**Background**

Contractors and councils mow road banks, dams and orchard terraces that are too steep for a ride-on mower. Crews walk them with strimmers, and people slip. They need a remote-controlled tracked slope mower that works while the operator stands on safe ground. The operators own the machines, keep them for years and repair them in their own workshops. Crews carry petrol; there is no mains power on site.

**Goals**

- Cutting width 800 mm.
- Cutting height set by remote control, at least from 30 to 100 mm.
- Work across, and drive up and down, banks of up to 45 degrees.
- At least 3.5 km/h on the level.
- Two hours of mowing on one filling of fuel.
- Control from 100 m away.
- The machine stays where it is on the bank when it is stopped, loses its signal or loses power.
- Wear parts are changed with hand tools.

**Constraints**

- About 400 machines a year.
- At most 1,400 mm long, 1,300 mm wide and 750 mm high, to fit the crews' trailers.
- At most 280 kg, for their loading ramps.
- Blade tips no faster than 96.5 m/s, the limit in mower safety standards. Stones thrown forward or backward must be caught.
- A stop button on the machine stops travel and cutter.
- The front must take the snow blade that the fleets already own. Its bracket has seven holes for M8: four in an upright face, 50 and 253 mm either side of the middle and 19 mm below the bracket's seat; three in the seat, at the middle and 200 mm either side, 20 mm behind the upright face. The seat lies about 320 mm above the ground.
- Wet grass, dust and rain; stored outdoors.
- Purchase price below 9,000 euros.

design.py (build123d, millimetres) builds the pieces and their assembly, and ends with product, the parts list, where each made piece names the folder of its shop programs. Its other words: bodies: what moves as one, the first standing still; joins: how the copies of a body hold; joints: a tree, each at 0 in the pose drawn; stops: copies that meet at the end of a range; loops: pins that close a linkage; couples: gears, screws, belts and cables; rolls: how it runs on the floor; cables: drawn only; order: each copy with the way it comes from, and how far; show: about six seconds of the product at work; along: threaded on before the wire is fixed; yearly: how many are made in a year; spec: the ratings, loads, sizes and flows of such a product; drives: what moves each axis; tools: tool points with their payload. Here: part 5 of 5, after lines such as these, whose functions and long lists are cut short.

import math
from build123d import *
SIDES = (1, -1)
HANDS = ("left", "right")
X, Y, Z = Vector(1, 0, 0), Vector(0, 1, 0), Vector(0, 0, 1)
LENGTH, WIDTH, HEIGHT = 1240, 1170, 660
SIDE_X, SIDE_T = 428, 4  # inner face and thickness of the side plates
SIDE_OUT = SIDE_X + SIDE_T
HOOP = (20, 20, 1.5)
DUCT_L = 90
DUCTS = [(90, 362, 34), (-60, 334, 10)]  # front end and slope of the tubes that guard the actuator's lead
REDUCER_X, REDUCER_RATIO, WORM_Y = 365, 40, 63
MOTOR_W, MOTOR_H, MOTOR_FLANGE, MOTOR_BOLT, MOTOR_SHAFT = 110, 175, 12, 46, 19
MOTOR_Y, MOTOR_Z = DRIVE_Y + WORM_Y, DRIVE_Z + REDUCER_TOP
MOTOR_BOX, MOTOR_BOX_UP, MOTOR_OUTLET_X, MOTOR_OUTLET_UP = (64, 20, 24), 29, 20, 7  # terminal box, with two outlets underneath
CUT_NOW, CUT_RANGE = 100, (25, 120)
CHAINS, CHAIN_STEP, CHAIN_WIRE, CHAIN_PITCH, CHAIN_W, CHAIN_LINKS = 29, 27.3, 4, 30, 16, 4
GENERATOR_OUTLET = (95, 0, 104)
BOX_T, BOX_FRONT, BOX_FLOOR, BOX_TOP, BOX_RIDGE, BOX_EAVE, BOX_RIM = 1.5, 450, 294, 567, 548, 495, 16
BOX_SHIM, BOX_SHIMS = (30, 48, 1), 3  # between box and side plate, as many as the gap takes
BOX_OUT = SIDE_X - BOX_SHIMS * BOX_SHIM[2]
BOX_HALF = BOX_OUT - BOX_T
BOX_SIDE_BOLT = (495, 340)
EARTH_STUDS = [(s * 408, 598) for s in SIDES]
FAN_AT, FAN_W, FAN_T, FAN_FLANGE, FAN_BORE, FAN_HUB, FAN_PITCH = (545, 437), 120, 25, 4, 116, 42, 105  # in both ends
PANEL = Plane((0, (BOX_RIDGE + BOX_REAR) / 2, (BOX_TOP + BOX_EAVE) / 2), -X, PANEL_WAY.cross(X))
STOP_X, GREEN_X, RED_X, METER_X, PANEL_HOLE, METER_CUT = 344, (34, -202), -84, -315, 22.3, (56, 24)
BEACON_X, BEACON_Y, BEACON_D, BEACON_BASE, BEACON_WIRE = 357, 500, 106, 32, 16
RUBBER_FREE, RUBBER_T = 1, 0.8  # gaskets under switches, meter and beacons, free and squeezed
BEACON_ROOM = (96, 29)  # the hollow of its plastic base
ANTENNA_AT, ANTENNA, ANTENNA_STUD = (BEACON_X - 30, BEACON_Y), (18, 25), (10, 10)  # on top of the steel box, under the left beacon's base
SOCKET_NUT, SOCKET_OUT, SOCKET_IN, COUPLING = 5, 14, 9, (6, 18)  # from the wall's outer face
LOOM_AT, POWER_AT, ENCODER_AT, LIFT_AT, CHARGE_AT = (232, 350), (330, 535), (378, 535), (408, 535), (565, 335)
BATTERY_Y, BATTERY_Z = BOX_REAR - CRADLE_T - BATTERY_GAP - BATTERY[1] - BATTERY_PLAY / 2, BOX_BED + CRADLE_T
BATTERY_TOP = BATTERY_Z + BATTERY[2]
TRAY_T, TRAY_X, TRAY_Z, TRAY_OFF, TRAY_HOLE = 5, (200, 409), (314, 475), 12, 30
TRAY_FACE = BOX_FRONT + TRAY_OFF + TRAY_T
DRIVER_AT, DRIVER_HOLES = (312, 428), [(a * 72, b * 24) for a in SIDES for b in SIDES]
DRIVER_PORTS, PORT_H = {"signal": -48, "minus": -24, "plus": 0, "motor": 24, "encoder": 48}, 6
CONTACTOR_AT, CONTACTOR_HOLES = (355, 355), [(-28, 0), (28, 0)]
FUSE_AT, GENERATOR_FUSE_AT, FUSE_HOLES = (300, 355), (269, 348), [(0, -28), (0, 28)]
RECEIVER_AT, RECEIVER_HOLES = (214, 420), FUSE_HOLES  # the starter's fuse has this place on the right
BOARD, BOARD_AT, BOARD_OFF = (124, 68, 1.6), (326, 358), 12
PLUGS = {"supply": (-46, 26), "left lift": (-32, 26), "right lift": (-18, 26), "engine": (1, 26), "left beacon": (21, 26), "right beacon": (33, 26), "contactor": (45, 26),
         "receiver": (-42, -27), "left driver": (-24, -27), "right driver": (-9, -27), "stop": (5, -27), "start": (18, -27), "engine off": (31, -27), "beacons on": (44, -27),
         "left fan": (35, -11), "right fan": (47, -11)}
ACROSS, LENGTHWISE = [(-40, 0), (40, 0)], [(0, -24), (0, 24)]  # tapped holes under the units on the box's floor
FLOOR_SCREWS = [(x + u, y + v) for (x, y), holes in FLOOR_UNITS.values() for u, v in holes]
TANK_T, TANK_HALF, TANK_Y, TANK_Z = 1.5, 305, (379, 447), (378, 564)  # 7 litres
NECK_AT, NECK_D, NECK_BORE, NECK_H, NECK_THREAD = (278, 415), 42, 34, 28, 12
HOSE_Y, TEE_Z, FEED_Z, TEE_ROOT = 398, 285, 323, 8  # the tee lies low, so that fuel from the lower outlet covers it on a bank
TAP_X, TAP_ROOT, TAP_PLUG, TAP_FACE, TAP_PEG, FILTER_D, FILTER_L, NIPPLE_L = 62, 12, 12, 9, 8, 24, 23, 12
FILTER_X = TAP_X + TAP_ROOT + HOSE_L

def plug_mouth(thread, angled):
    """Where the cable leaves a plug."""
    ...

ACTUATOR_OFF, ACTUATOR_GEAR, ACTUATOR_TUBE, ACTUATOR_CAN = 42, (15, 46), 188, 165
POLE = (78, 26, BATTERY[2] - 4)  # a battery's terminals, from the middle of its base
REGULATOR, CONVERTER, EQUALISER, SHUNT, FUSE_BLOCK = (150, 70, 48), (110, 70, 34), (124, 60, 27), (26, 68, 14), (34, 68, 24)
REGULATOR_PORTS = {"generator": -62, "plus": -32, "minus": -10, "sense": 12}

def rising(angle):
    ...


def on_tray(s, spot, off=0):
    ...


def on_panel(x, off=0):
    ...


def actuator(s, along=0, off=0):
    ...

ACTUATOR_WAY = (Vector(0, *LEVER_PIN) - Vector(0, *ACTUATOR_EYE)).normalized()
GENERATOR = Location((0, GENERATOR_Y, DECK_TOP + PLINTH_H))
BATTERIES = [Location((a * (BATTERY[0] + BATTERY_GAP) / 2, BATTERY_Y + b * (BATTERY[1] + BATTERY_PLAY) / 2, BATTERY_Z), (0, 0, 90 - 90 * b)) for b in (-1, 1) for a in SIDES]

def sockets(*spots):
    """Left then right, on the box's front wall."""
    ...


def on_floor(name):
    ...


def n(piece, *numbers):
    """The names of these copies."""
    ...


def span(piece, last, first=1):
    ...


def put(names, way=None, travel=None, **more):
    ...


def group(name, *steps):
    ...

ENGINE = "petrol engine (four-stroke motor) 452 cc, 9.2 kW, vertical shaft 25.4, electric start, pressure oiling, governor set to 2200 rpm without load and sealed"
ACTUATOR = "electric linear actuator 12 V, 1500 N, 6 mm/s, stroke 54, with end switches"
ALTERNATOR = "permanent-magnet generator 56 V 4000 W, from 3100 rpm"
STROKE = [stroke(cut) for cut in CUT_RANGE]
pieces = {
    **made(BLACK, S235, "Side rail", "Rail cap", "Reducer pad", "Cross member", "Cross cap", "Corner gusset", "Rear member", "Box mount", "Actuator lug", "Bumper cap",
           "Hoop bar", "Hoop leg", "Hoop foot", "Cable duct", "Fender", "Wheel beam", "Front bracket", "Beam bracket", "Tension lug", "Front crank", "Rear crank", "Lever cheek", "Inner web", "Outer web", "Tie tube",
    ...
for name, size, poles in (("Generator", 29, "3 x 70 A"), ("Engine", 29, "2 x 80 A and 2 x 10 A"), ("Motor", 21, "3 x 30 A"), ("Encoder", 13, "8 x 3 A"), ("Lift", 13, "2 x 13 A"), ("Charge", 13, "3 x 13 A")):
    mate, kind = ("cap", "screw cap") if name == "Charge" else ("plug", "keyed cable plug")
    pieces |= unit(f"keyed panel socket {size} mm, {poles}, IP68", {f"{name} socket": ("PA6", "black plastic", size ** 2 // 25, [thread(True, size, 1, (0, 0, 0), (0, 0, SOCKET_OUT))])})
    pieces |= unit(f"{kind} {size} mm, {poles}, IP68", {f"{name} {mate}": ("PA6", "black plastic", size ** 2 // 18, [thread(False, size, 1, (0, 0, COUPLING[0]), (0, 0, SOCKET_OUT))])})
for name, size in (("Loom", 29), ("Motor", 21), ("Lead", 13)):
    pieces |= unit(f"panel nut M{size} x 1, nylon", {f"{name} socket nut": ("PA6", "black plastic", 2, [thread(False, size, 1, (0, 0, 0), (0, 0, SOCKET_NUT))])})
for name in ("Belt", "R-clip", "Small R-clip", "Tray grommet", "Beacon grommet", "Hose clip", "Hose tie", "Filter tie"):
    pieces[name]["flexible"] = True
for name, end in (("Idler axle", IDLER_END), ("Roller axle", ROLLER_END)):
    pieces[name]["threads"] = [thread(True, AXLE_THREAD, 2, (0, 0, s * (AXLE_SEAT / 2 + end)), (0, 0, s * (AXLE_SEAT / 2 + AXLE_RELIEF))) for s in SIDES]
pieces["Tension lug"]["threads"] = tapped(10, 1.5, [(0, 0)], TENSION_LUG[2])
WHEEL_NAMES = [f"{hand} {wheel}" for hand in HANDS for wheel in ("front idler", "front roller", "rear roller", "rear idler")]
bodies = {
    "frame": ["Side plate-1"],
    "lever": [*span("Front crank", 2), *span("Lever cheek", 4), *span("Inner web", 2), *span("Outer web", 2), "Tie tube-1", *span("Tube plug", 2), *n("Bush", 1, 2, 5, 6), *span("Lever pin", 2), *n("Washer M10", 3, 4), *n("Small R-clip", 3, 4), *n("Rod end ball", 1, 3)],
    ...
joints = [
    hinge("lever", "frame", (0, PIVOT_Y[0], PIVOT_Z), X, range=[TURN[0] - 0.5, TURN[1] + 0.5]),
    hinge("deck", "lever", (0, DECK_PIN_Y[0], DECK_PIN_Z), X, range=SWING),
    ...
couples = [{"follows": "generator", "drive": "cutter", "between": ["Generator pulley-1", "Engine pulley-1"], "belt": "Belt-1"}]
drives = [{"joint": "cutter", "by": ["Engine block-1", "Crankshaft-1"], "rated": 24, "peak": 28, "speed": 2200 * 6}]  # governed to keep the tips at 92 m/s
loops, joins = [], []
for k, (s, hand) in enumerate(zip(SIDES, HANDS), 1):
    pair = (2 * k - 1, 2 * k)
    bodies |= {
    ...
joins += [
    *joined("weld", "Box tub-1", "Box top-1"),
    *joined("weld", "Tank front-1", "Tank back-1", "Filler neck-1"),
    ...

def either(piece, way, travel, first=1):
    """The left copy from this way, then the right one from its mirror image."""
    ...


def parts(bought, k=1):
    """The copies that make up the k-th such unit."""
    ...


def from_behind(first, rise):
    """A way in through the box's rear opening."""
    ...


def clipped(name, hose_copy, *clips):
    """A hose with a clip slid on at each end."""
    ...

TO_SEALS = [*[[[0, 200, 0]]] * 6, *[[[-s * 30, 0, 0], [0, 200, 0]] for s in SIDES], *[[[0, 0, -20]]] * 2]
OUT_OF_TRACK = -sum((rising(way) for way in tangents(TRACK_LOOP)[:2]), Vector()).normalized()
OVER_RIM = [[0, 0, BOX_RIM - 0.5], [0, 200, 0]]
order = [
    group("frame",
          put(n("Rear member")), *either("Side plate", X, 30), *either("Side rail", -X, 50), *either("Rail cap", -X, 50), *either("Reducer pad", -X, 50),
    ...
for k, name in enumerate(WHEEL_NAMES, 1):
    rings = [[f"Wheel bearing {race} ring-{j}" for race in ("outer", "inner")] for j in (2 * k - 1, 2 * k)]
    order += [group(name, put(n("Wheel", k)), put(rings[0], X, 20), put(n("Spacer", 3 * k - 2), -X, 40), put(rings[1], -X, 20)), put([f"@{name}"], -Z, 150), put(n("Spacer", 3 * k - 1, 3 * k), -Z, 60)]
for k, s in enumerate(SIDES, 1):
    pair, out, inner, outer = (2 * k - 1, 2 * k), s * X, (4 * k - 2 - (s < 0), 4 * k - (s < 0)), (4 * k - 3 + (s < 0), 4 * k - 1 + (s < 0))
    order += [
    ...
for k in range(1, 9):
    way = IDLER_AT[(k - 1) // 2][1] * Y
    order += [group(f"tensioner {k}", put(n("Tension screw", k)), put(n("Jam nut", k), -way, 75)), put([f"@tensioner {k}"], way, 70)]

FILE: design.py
order += [
    *[group(f"curtain {k}", put(n("Chain bar", k)), put(span("Chain", k * CHAINS, (k - 1) * CHAINS + 1), way, 20)) for k, way in ((1, -Y), (2, Y))],
    group("generator", put(n("Plinth")), put(parts(ALTERNATOR), Z, 90), put(span("Generator bolt", 4), -Z, 30), put(n("Generator key"), X, 10)),
    *[group(f"jack {k}", put(n("Jack screw", k)), put(n("Jam nut", k + 12), Y, 40)) for k in (1, 2)],
    group("belt guard", put(n("Belt guard")), put(span("Guard end", 2), Z, 50)),
    group("cutter",
          put(n("Blade carrier")), put(n("Cutter hub"), Z, 20), put(span("Carrier bolt", 4), -Z, 30), put(span("Blade", 2), -Z, 20), put(span("Blade bush", 2), -Z, 20),
          put(span("Blade bolt", 2), -Z, 40), put(span("Blade nut", 2), Z, 30)),
    group("deck",
          put(n("Deck pan")), put(span("Deck rib", 2), -Z, 40), *either("Deck skirt", X, 20), put([*span("Deck lug", 4), *n("Tension lug", 9, 10)], Z, 20),
          put([*span("Rivet nut", 11, 8), *span("Clinch stud", 4)], Z, 20), put(["@curtain 1", "@curtain 2"], -Z, 130),
          put(n("Flange bolt", 8, 10), X, 30), put(n("Flange bolt", 9, 11), -X, 30),
          put(parts(ENGINE), Z, 100), put(span("Bolt M10x25", 8, 5), -Z, 40), put(n("Engine key"), X, 10), put(n("Engine pulley"), -Z, 80),
          put(["@generator"], Z, 60), put(n("Generator pulley"), -Z, 50), put(n("Pulley washer"), -Z, 10), put(n("Pulley bolt"), -Z, 30), put(n("Belt"), in_place="wound"),  # an endless belt, laid in with the plinth slack
          put(span("Plinth bolt", 4), Z, 30), *[put([f"@jack {k}"], path=[[0, -30, 0], [s * 300, 0, 0]]) for k, s in enumerate(SIDES, 1)], put(["@belt guard"], -Z, 80), put(span("Stud nut", 4), -Z, 20),
          put(n("Plinth back"), Z, 30), put(span("Plinth screw", 2), Z, 20), put(span("Plinth screw nut", 2), -Z, 20),
          put(["@cutter"], -Z, 70), put(n("Cutter washer"), -Z, 10), put(n("Cutter bolt"), -Z, 50)),
    put(["@deck"], -Z, 500),
    group("lever",
          put(n("Tie tube")), *either("Lever cheek", X, 90), *either("Inner web", X, 20), *either("Front crank", X, 70), *either("Outer web", X, 20), *either("Lever cheek", X, 20, 3),
          *either("Bush", X, 12), *either("Bush", -X, 12, 5), *either("Tube plug", X, 20)),
    put(["@lever"], Z, 220),
]
for k, s in enumerate(SIDES, 1):
    out, pair = s * X, (2 * k - 1, 2 * k)
    order += [
        group(f"rear crank {k}", put(n("Rear crank", k)), put(n("Bush", k + 2), out, 12), put(n("Bush", k + 6), -out, 12)), put([f"@rear crank {k}"], path=[[0, 0, 5], [0, -90, 40], [-s * 60, 0, 0], [0, 0, 200]]),
        group(f"tie rod {k}", put(n("Tie rod", k)), *[step for j, way in zip(pair, (-Y, Y)) for step in (put(n("Jam nut", j + 8), way, 30), put([f"Rod end-{j}", f"Rod end ball-{j}"], way, 25))]),
        put([f"@tie rod {k}"], Z, 80), put(parts(ACTUATOR, k), Z, 100),
        put(n("Shim pack", k), path=[[0, 0, -45], [-s * 60, 0, 0], [0, 0, 200]]), put(n("Shim pack", k + 2), path=[[0, -30, 0], [0, 0, 200]]),
        *[put(n("Shim pack", k + j), path=[[0, 45, 0], [-s * 120, 0, 0], [0, 0, 400]]) for j in (4, 6)],
        put(n("Pivot pin", k), path=[[s * 84, 0, 0], [0, 0, 200]]),
        put([f"Pivot pin-{k + 2}", *n("Deck pin", k, k + 2), f"Lever pin-{k}", f"Actuator pin-{k}", f"Rod bolt-{k}"], out, 200),
        *[put([copy], -out, 100) for copy in (*n("Shim pack", k + 8, k + 10, k + 12, k + 14), *n("Washer M12", k, k + 2, k + 4, k + 6), *n("Washer M10", k, k + 2), f"Rod nut-{k}")],
        *[put([copy], path=[list(way * 34), [-s * 100, 0, 0]]) for way, clips in ((-Z, [*n("R-clip", k, k + 2), *n("Small R-clip", k, k + 2)]), (-Y, n("R-clip", k + 4, k + 6))) for copy in clips],
        # The endless track goes over the wheels while the sprocket is out and the idlers are slack; the sprocket is then lifted into it, and the shaft pushed through.
        put(n("Track", k), in_place="wound"), put(n("Shaft sleeve", k), out, 200), put(n("Sprocket", k), path=[list(OUT_OF_TRACK * 45), [s * 200, 0, 0]]),
        group(f"shaft {k}", put(n("Drive shaft", k)), put(n("Drive key", *pair), Z, 10)), put([f"@shaft {k}"], out, 300),
        put(n("End washer", k), out, 10), put(n("Bolt M10x25", k), out, 30), put(n("End washer", k + 2), -out, 10), put(n("Bolt M10x25", k + 2), -out, 30),
        put(n("Shaft cap", k), path=[[-s * 40, 0, 0], [0, 15, 0], [0, 0, 400]]), put(span("Shaft cap screw", 4 * k, 4 * k - 3), path=[[-s * 40, 0, 0], [0, 0, 400]]),
    ]
order += [
    group("lid", put(n("Box top")), put(span("Clinch nut", 8, 5), path=[[0, -6, 0], [0, 0, -30]]), put(span("Clinch nut", 14, 9), -Z, 10)),
    group("box",
          put(n("Box tub")), put(span("Clinch nut", 2), path=[[0, -6, 0], [0, 0, 30]]), put(n("Clinch stud", 5, 6), Z, 20), put(span("Tray standoff", 8), -Y, 20), put(["@lid"], Z, 20), *either("Box end", X, 20),
          put(["Generator socket-1", "Engine socket-1"], Y, 200), put([*span("Motor socket", 2), *span("Encoder socket", 2), *span("Lift socket", 2)], path=from_behind(Y * 30, -100)),
          put(n("Charge socket"), path=[[25, 0, 0], [0, 200, 0]]), put([*span("Loom socket nut", 2), *span("Motor socket nut", 2), *span("Lead socket nut", 4)], -Y, 20),
          put(n("Lead socket nut", 5), -X, 20), put(n("Charge cap"), -X, 20), put(n("Hole plug"), X, 20), put(n("Stud nut", 5, 6), -Z, 20),
          put(n("Antenna"), Z, 20), put(n("Antenna nut"), path=from_behind(Z * -12, -100)),
          put(span("Beacon grommet", 2), Z, 10), put(span("Beacon gasket", 2), Z, 10), *[put([f"Beacon base-{k}", f"Beacon lens-{k}", f"Lens screw-{k}"], Z, 20) for k in (1, 2)], put(span("Beacon screw", 6), Z, 100),
          put([*span("Switch gasket", 4), "Meter gasket-1"], PANEL.z_dir, 10),
          *[put(switch, PANEL.z_dir, 50) for switch in (["Stop switch-1", "Stop head-1"], ["Green switch-1", "Green button-1"], ["Green switch-2", "Green button-2"], ["Red switch-1", "Red button-1"], ["Battery meter-1"])],
          put(span("Switch nut", 4), path=from_behind(PANEL.z_dir * -45, -60))),
    put(["@box"], Y, 120),
    clipped("left hose", "Tank hose-1", 1, 2), clipped("right hose", "Tank hose-2", 3, 4), clipped("feed hose", "Feed hose-1", 5, 6), clipped("hose stub", "Hose stub-1", 7, 8),
    group("fuel line",
          put(n("Fuel tee")), put(["@left hose"], X, 20), put(["@right hose"], -X, 20), put(["@feed hose"], Z, 20), put(["Fuel tap-1", "Tap lever-1"], X, 20), put(["@hose stub"], X, 20), put(n("Fuel filter"), X, 20)),
    group("tank",
          put(n("Tank front")), put(n("Tank back"), Y, 80), put(n("Filler neck"), Z, 20), put([*span("Tank tab", 2), *span("Tank outlet", 2)], -Z, 20), put(span("Tank ear", 2), Y, 20),
          put(["@fuel line"], -Z, 20), put(["Fuel cap-1", "Cap key-1"], Z, 20)),
    put(["@tank"], path=[[0, -16, 0], [0, 0, 400]]), put(["Hose tie-1", "Filter tie-1"], in_place="tied"),
    *[put([f"Bonded seal ring-{k}", f"Bonded seal lip-{k}"], path=path) for k, path in enumerate(TO_SEALS, 1)],
    *[put(n("Box bolt", k), path=path) for k, path in enumerate(TO_SEALS[:8], 1)],
    *[put(n("Box shim", k), Z, 260) for k in range(1, 2 * BOX_SHIMS + 1)],
    put(span("Box nut", 4), path=[[0, -80, 0], [0, 0, 400]]), put(n("Box nut", 5, 6), path=[[0, -20, 0], [0, 0, 200]]), *either("Box nut", X, 20, 7),
    group("left tray", put(n("Gear tray")), put(n("Tray grommet"), Y, 10), put(["Motor driver-1", "Contactor-1", "Main fuse-1", "Generator fuse-1", "Receiver-1"], Y, 20), put(span("Unit screw", 12), Y, 70)),
    group("right tray", put(n("Gear tray", 2)), put(n("Tray grommet", 2), Y, 10), put(span("Board standoff", 4), -Y, 20), put(["Motor driver-2", "Starter fuse-1", "Relay board-1"], Y, 20), put([*span("Unit screw", 18, 13), *span("Board screw", 4)], Y, 70)),
    put(["@left tray", "@right tray"], Y, 200), put(span("Tray screw", 8), Y, 200),
    *[put([f"Fan frame-{k}", f"Fan rotor-{k}"], path=[[0, 0, -22], [0, 200, 0]]) for k in (1, 2)], *either("Louvre", X, 20), put(span("Fan screw", 4), X, 20), put(span("Fan screw", 8, 5), -X, 20),
    put(n("Equaliser"), path=[[0, 40, 0], *OVER_RIM]), put(["Charge regulator-1", "Converter-1", "Battery shunt-1", "Fuse block-1"], path=OVER_RIM), put(span("Floor screw", len(FLOOR_SCREWS)), -Z, 20),
    group("battery pack", put(n("Battery cradle")), put([*n("Clinch nut", 3, 4), *span("Battery pad", 2)], -Y, 10),
          put(n("Battery", 1, 3), Z, 30), put(n("Battery pad", 3, 4), -X, 10), put(n("Battery", 2, 4), Z, 30)),
    put(["@battery pack"], Y, 200), put(n("Battery clamp"), Y, 130), put(span("Clamp bolt", 2), -Z, 190),
    group("cover", put(n("Box cover")), put(n("Cover gasket"), -Y, 10)), put(["@cover"], Y, 20), put(span("Cover screw", 8), Y, 20),
    put(["Generator plug-1", "Engine plug-1"], path=[[0, -90, 0], [0, 0, 350]]), put([*span("Motor plug", 2), *span("Encoder plug", 2), *span("Lift plug", 2)], path=[[0, -9, 0], [0, 0, 200]]),
    group("bumper",
          put(n("Bumper saddle")), put(span("Bumper stay", 2), -Y, 20), put(n("Bumper bar"), -Y, 20), *either("Bumper wing", X, 20), *either("Bumper tip", X + Y, 20), put(span("Bumper cap", 2), Y, 20)),
    put(["@bumper"], -Y, 220), put(span("Flange bolt", 4), path=[[0, -25, 0], [0, 0, 150]]), put(span("Flange bolt", 7, 5), Z, 30),
]


def cable(d, colour, *stations):
    """Each station is a place, the way that the cable runs there and, off the frame, the body."""
    return {"d": d, "finish": f"{colour} rubber", "through": [[body[0] if body else "frame", list(spot), list(Vector(way).normalized())] for spot, way, *body in stations]}


def pole(battery, end):
    return (BATTERIES[battery - 1] * Location((end * POLE[0], POLE[1], POLE[2]))).position


def lane(x, k, way=X):
    """The k-th place in the bundle that crosses the box above the batteries."""
    return (x, BUNDLE[0], BUNDLE[1] + 6 * k), way


def plug(name):
    return (on_tray(-1, BOARD_AT, BOARD_OFF - TRAY_T + BOARD[2]) * Location(PLUGS[name])).position


def from_board(name, k=None):
    """Out of a plug, up in front of the driver and, with k, into the bundle."""
    spot = plug(name)
    return [(spot, Y), (spot + Y * 32, Y), ((spot.X, BUNDLE[0] + 6, DRIVER_AT[1]), Z), *([] if k is None else [lane(spot.X + 45, k)])]


def driver(s, name):
    return (s * (DRIVER_AT[0] + DRIVER_PORTS[name]), TRAY_FACE + 24, DRIVER_AT[1] + 34), -Z


def regulator(name):
    return floor_spot("regulator", REGULATOR_PORTS[name], -REGULATOR[1] / 2, REGULATOR[2] / 2)


def floor_spot(name, *spot):
    return (on_floor(name) * Location(spot)).position


def blade_fuse(k):
    """The fuse block's feed (-1) or the way out of a fuse."""
    return floor_spot("fuses", 10, 14 * k - 14, FUSE_BLOCK[2])


def behind_socket(s, spot):
    return s * spot[0], BOX_FRONT + SOCKET_IN, spot[1]


def leaving(s, spot, thread, angled=True):
    """The station at a plug's mouth."""
    return (sockets(spot)[s < 0] * Location(plug_mouth(thread, angled))).position, -Z if angled else -Y


def behind_panel(x, deep):
    return on_panel(x, -deep).position, PANEL.z_dir


def studs(s, spot):
    return [(s * spot[0], TRAY_FACE + 26, spot[1] + up_by) for up_by in (14, -14)]


BUNDLE = (526, 486)
(FUSE_IN, FUSE_OUT), (GENERATOR_OUT, GENERATOR_IN), (STARTER_IN, STARTER_OUT) = studs(1, FUSE_AT), studs(1, GENERATOR_FUSE_AT), studs(-1, RECEIVER_AT)
CONTACTOR_IN, CONTACTOR_OUT = [(CONTACTOR_AT[0] + side, TRAY_FACE + 54, CONTACTOR_AT[1]) for side in (-10, 10)]
SHUNT_OUT, SHUNT_IN = [floor_spot("shunt", *spot, SHUNT[2] + 12) for spot in LENGTHWISE]
CONVERTER_IN = [floor_spot("converter", CONVERTER[0] / 2, v, 16) for v in (-20, 0, 20)]
ENGINE_PINS = [Vector(behind_socket(-1, LOOM_AT)) + Vector(u, 0, v) for u, v in ((4, 5), (4, -5), (-5, 0))]
PLUS, MINUS, TAP = pole(1, -1), pole(3, 1), pole(4, 1)

# 48 V rail: four 12 V 20 Ah blocks in series, 80 A slow fuse, 16 mm2, with a shunt in the minus lead. The generator feeds it through the regulator and an 80 A fuse of its own.
#   The regulator gives the loads up to 71 A at 56 V, but lowers its voltage to hold the battery's share to 5 A, and by 0.07 V a degree over 25 C at its probe.
#   It sheds its load when the engine falls below 2000 rpm: the cutter then has all 5 kW, and the battery drives the tracks.
#   The equaliser has a fused lead to each node of the string, and makes up what the starter takes from the lowest block.
#   Fuse block: 10 A to the converter, 7.5 A to the charge socket, 2 A to the meter and the enable lead.
# 48 V drive rail: behind the contactor; two drivers, set to 30 A and for short times 62 A each; 10 mm2 to each driver and 3 x 6 mm2 to each motor.
#   An eight-core lead serves each motor's encoder and brake. The driver releases the brake (48 V, 0.4 A) only while it is sound and its enable input,
#   which is fed through the stop button, is live: a stop, a trip or a blown fuse sets both brakes or the one concerned.
# 12 V starter rail: the lowest block alone, through a 100 A fuse and the engine's socket; 80 A for a few seconds.
# 12 V rail: from the converter; it feeds the relay board through the board's 10 A fuse, and its small loads through a second one of 3 A.
# The stop button is also the main switch: its second contact breaks the enable lead of converter and meter, so that they don't drain the battery.
# Relay board: two relays reverse the actuators (2.5 A each lifting the deck), one pulls the starter's solenoid and choke, and one shorts the ignition unless it is held;
#   transistors drive relays, beacons (0.25 A each) and the contactor's coil (0.3 A). The stop button is in series with the coils of contactor and ignition relay.
# 5 V rail: on the board, 0.3 A; processor and receiver. Pulse, direction and enable go to each driver; the three panel buttons are inputs.
#   The receiver's antenna stands outside the steel box, with only the left beacon's plastic round it.
cables = [
    *[cable(7, "black", (pole(a, e) + Z * 3, -X), (pole(a + 1, -e) + Z * 3, -X)) for a, e in ((1, 1), (3, -1))],
    cable(7, "black", (pole(2, 1), Z), ((-PLUS.X, BATTERY_Y, BATTERY_TOP + 32), Y), (pole(4, -1), -Z)),
    cable(7, "red", (PLUS, Z), ((206, 496, 490), X + Y), ((240, 540, 425), -Z), ((275, 534, 385), X - Z), (FUSE_IN, -Y)),
    cable(7, "red", (FUSE_OUT, Y), ((276, 542, 357), Y + Z), ((307, 569, 371), X), (CONTACTOR_IN, -Y)),
    cable(6, "red", (CONTACTOR_OUT, Y), ((362, 549, 400), Z), ((334, 530, 482), Z - Y - X), driver(1, "plus")),
    cable(6, "red", (CONTACTOR_OUT, Y), ((350, 556, 400), Z), ((289, 539, 484), -X), ((-270, 538, 494), -X), driver(-1, "plus")),
    cable(7, "black", (MINUS, Z), ((200, 596, 485), X), ((235, 601, 441), -Z), (SHUNT_IN, -Z)),
    cable(6, "black", (SHUNT_OUT, Z), ((232, 552, 450), Z), ((262, 520, 498), X - Y), driver(1, "minus")),
    cable(6, "black", (SHUNT_OUT, Z), ((220, 560, 440), Z), ((170, 560, 486), -X), ((-230, 552, 492), -X - Y / 2), driver(-1, "minus")),
    cable(7, "red", (regulator("plus"), -Y), (GENERATOR_IN, -Y)),
    cable(7, "red", (GENERATOR_OUT, Y), ((258, 532, 369), Y), ((285, 559, 367), X), ((315, 531, 355), -Y), (FUSE_OUT, -Y)),
    cable(7, "black", (regulator("minus"), -Y), ((275, 508, 308), -X), ((239, 491, 313), Z / 2 - X), ((215, 500, 348), Z + Y), ((216, 522, 357), Y), (SHUNT_OUT, -Z)),
    cable(4, "grey", (regulator("sense"), -Y), ((337, 527, 335), Z), ((324, 544, 355), Y - X), ((259, 576, 352), -X), (floor_spot("shunt", 0, 0, SHUNT[2] + 4), -Z)),  # from the shunt
    cable(3, "grey", (regulator("sense"), -Y), ((341, 527, 333), Z), ((332, 560, 350), Y - X), ((245, 585, 401), Z), ((196, 575, 481), -X), ((150, 575, BATTERY_TOP + 1.5), -X)),  # temperature probe
    cable(6, "red", (FUSE_OUT, Y), ((285, 535, 385), Z - X), ((235, 568, 460), Z - X), ((180, 570, 486), -X), ((-170, 570, 486), -X), ((-214, 560, 430), -Z), (blade_fuse(-1), -Z)),
    cable(4, "red", (blade_fuse(1), Z), ((-235, 576, 345), -X), ((-251, 576, 328), -Z), (CONVERTER_IN[1], -X)),
    cable(4, "black", (SHUNT_OUT, Z), ((212, 572, 440), Z), ((165, 582, 484), -X), ((-180, 582, 484), -X), ((-246, 596, 400), -Z), ((-250, 596, 330), -Z), (CONVERTER_IN[2], -X)),
    cable(5, "grey", (blade_fuse(2), Z), ((-250, 600, 362), -X), ((-370, 575, 342), -X), ((-BOX_OUT + SOCKET_IN, *CHARGE_AT), -X)),  # with a core from the converter's minus
    cable(4, "grey", (blade_fuse(0), Z), ((-221, 550, 400), Z), ((-170, 548, 501), X), ((260, 540, 499), X), behind_panel(STOP_X, 44 - RUBBER_T)),  # enable lead, out and back
    cable(4, "grey", (CONVERTER_IN[0], X), ((-250, 556, 330), Z), ((-256, 556, 400), Z), ((METER_X, 548, 480), Z), behind_panel(METER_X, 20 - RUBBER_T)),
    *[cable(2.5, "red", (floor_spot("equaliser", EQUALISER[0] / 2, 5 * k - 20, 14), X), ((-200, 489 + 5 * k, 370), Z), ((-196, 489 + 5 * k, 440), Z), ((-175 if node.X > -100 else -186, min((node.Y + 489) / 2, 510), 485 + 2 * k), X + Z / 2 if node.X > -100 else X - Y),
            *([((node.X - 30, node.Y, 485 + 2 * k), X)] if node.X > -100 else []), (node, -Z)) for k, node in enumerate((pole(2, 1), pole(2, -1), PLUS, TAP, MINUS))],
    cable(7, "red", (TAP, Z), ((-70, 602, 492), -X), ((-190, 601, 482), -X), ((-236, 566, 452), -Y), (STARTER_IN, -Y)),
    cable(7, "red", (STARTER_OUT, Y), ((-220, 516, 380), -Z), ((-228, 490, 353), -Y), (ENGINE_PINS[0], -Y)),
    cable(7, "black", (MINUS, Z), ((120, 592, 492), -X), ((-170, 592, 492), -X), ((-232, 575, 400), -Z), ((-228, 510, 345), -Y), (ENGINE_PINS[1], -Y)),
    cable(5, "grey", (plug("engine"), Y), ((-300, 515, 342), X), ((-262, 515, 348), X), ((-237, 485, 350), -Y), (ENGINE_PINS[2], -Y)),
    cable(6, "grey", (floor_spot("converter", -45, -CONVERTER[1] / 2, 31), -Y), (plug("supply"), -Y)),
    cable(4, "grey", *from_board("receiver", 0), lane(160, 0), ((RECEIVER_AT[0], TRAY_FACE + 8, RECEIVER_AT[1] + 20), -Z)),
    cable(4, "grey", *from_board("left driver", 1), lane(225, 1), driver(1, "signal")),
    cable(4, "grey", *from_board("right driver"), ((-305, 518, 490), X + Z), driver(-1, "signal")),
    cable(4, "grey", *from_board("contactor", 2), lane(330, 2), ((388, 530, 440), -Z), ((390, 512, 372), -Z - Y), ((CONTACTOR_AT[0] + 20, TRAY_FACE + 30, CONTACTOR_AT[1]), -X)),
    cable(4, "grey", *from_board("stop", 3), lane(270, 3), behind_panel(STOP_X, 44 - RUBBER_T)),
    *[cable(4, "grey", *from_board(name, k), lane(x - 40, k), behind_panel(x, 28 - RUBBER_T)) for name, k, x in (("start", 4, GREEN_X[0]), ("engine off", 5, RED_X))],
    cable(4, "grey", *from_board("beacons on"), ((-240, 532, 478), X + Z), behind_panel(GREEN_X[1], 28 - RUBBER_T)),
    cable(4, "grey", *from_board("left beacon", 6), lane(300, 6), ((BEACON_X, BEACON_Y, BOX_TOP - 8), Z), ((BEACON_X, BEACON_Y, BOX_TOP + BEACON_ROOM[1]), Z)),
    cable(4, "grey", *from_board("right beacon"), ((-BEACON_X, BEACON_Y, BOX_TOP - 15), Z), ((-BEACON_X, BEACON_Y, BOX_TOP + BEACON_ROOM[1]), Z)),
    cable(4, "grey", *from_board("left fan", 8), lane(370, 8), ((BOX_HALF - FAN_T / 2, FAN_AT[0], FAN_AT[1] + FAN_W / 2), -Z)),
    cable(4, "grey", *from_board("right fan"), ((-340, 540, 510), Z - X), ((FAN_T / 2 - BOX_HALF, FAN_AT[0], FAN_AT[1] + FAN_W / 2), -Z)),
    cable(2, "black", ((RECEIVER_AT[0] + 6, TRAY_FACE + 8, RECEIVER_AT[1] + 20), Z), ((300, 495, 535), X), ((*ANTENNA_AT, BOX_TOP - ANTENNA_STUD[1]), Z)),  # the antenna's coaxial lead
    cable(16, "black", (behind_socket(1, LOOM_AT), Y), (regulator("generator"), Y)),
    # Engine loom, generator cable and fuel hose hang free between their ends, each with a loop for the deck's travel: 71 forward and 75 down at the lowest cut
    cable(16, "black", leaving(-1, LOOM_AT, 29, False), ((-262, 305, 318), -3 * Y - X - 1.5 * Z), ((-280, 208, 289), -Y, "deck"), ((-228, 150, 318), 2 * X - Y / 2 + Z, "deck"),
          ((-160, 135, 340), 3 * X - Y + Z / 2, "deck"), ((-84, 92, 345), X - Y, "deck")),
    cable(16, "black", leaving(1, LOOM_AT, 29, False), ((237, 285, 365), Z / 2 - Y), ((151, 236, 394), Y / 3 - X, "deck"), ((GENERATOR * Location(GENERATOR_OUTLET)).position, -Z, "deck")),
    cable(10, "black", ((FILTER_X + FILTER_L + NIPPLE_L, HOSE_Y, FEED_Z), X), ((172, 358, 312), -Y - Z / 2), ((158, 285, 262), -Y, "deck"), ((146, 222, 305), Z - Y / 3, "deck"), ((142, 200, 380), Z - Y / 5, "deck"),
          ((142, 143, 424), -Y, "deck")),
    cable(8, "black", ((142, 67, 424), -Y, "deck"), ((142, 15, 372), -Z - Y / 3, "deck"), ((142, -45, 321), -Y, "deck"), ((140, -242, 321), -Y, "deck")),  # fuel
]

for s, hand in zip(SIDES, HANDS):
    duct, (stud_x, stud_y) = s * (SIDE_X - HOOP[0] / 2), EARTH_STUDS[s < 0]
    power, encoder = [((s * (REDUCER_X + way * MOTOR_OUTLET_X), MOTOR_Y + MOTOR_W / 2 + MOTOR_BOX[1] / 2, MOTOR_Z + MOTOR_OUTLET_UP), Z) for way in SIDES]
    cables += [
        cable(10, "black", leaving(s, POWER_AT, 21), ((s * 314, 427, 421), -Z), ((s * 357, 417, 382), s * X - Y / 3), ((s * 394, 404, 421), Z), power),
        cable(6, "black", leaving(s, ENCODER_AT, 13), ((s * 387, 434, 453), -Z), ((s * 368, 420, 431), -s * X - Y * 0.8), encoder),
        cable(10, "black", (behind_socket(s, POWER_AT), Y), ((s * 332, 495, 499), -Z), driver(s, "motor")),
        cable(6, "black", (behind_socket(s, ENCODER_AT), Y), driver(s, "encoder")),
        cable(5, "black", *(from_board(f"{hand} lift", 7) + [lane(350, 7)] if s > 0 else from_board(f"{hand} lift") + [((-385, 515, 515), Z - X - Y)]), (behind_socket(s, LIFT_AT), -Y)),
        cable(5, "black", leaving(s, LIFT_AT, 13), ((s * 414, 422, 465), -Z), ((s * 423, 375, 423), -Y), ((s * 423, 225, 423), -Y),
              *[(Vector(duct, y, z) + rising(slope) * along, -rising(slope)) for y, z, slope in DUCTS for along in (DUCT_L, 0)],
              (actuator(s, ACTUATOR_GEAR[0], ACTUATOR_OFF).position, ACTUATOR_WAY, f"{hand} actuator")),
        cable(3, "black", ((stud_x, stud_y - 5, BOX_FLOOR - 3), -Y), ((s * 431, 545, BOX_FLOOR - 3), s * X / 2 - Y), ((s * (SIDE_OUT + 3), BOX_SIDE_BOLT[0] + 3, BOX_SIDE_BOLT[1] - 6), Z - Y / 2)),  # bonds the box to the frame
    ]

product = {
    "name": "Remote-controlled tracked slope mower",
    "yearly": 400,
    "pieces": pieces,
    "bodies": bodies,
    "joins": joins,
    "joints": joints,
    "stops": [{"joint": "fuel tap", "at": turn, "between": ["Tap lever-1", "Fuel tap-1"]} for turn in (0, 90)],
    "loops": loops,
    "couples": couples,
    "drives": drives,
    "tools": [{"on": "Blade carrier-1", "at": [0, 0, CUT_NOW], "payload_kg": 0}],
    "rolls": {"along": [0, -1, 0], "wheels": [[name, f"Wheel-{k}"] for k, name in enumerate(WHEEL_NAMES, 1) if "idler" in name], "driven_by": WHEEL_NAMES[0]},
    "cables": cables,
    "order": order,
    "show": [
        {"move": {"left lift": STROKE[0], "cutter": 720}, "seconds": 1.5},
        {"move": {"left sprocket": 240, "right sprocket": 240, "cutter": 2880}, "seconds": 3, "steady": True},
        {"move": {"left lift": STROKE[1], "cutter": 3600}, "seconds": 1.5},
    ],
    # With a full tank it tips at about 60 degrees sideways or nose down and at 51 nose up. The drivers' ramps are set to 0.3 m/s2.
    # It comes down steep banks nose first: a hard stop while backing down can tip it.
    "spec": {"size": [LENGTH, WIDTH, HEIGHT], "grams": 257000, "volts": 48, "watts": 3000,
             "flows": [{"of": "petrol", "bar": 0.07, "in": [*NECK_AT, TANK_Z[1] + NECK_H / 2], "out": [FILTER_X + FILTER_L + NIPPLE_L - 2, HOSE_Y, FEED_Z], "open": {"fuel tap": 0}, "shut": {"fuel tap": 90}, "bore": 3}]},
}
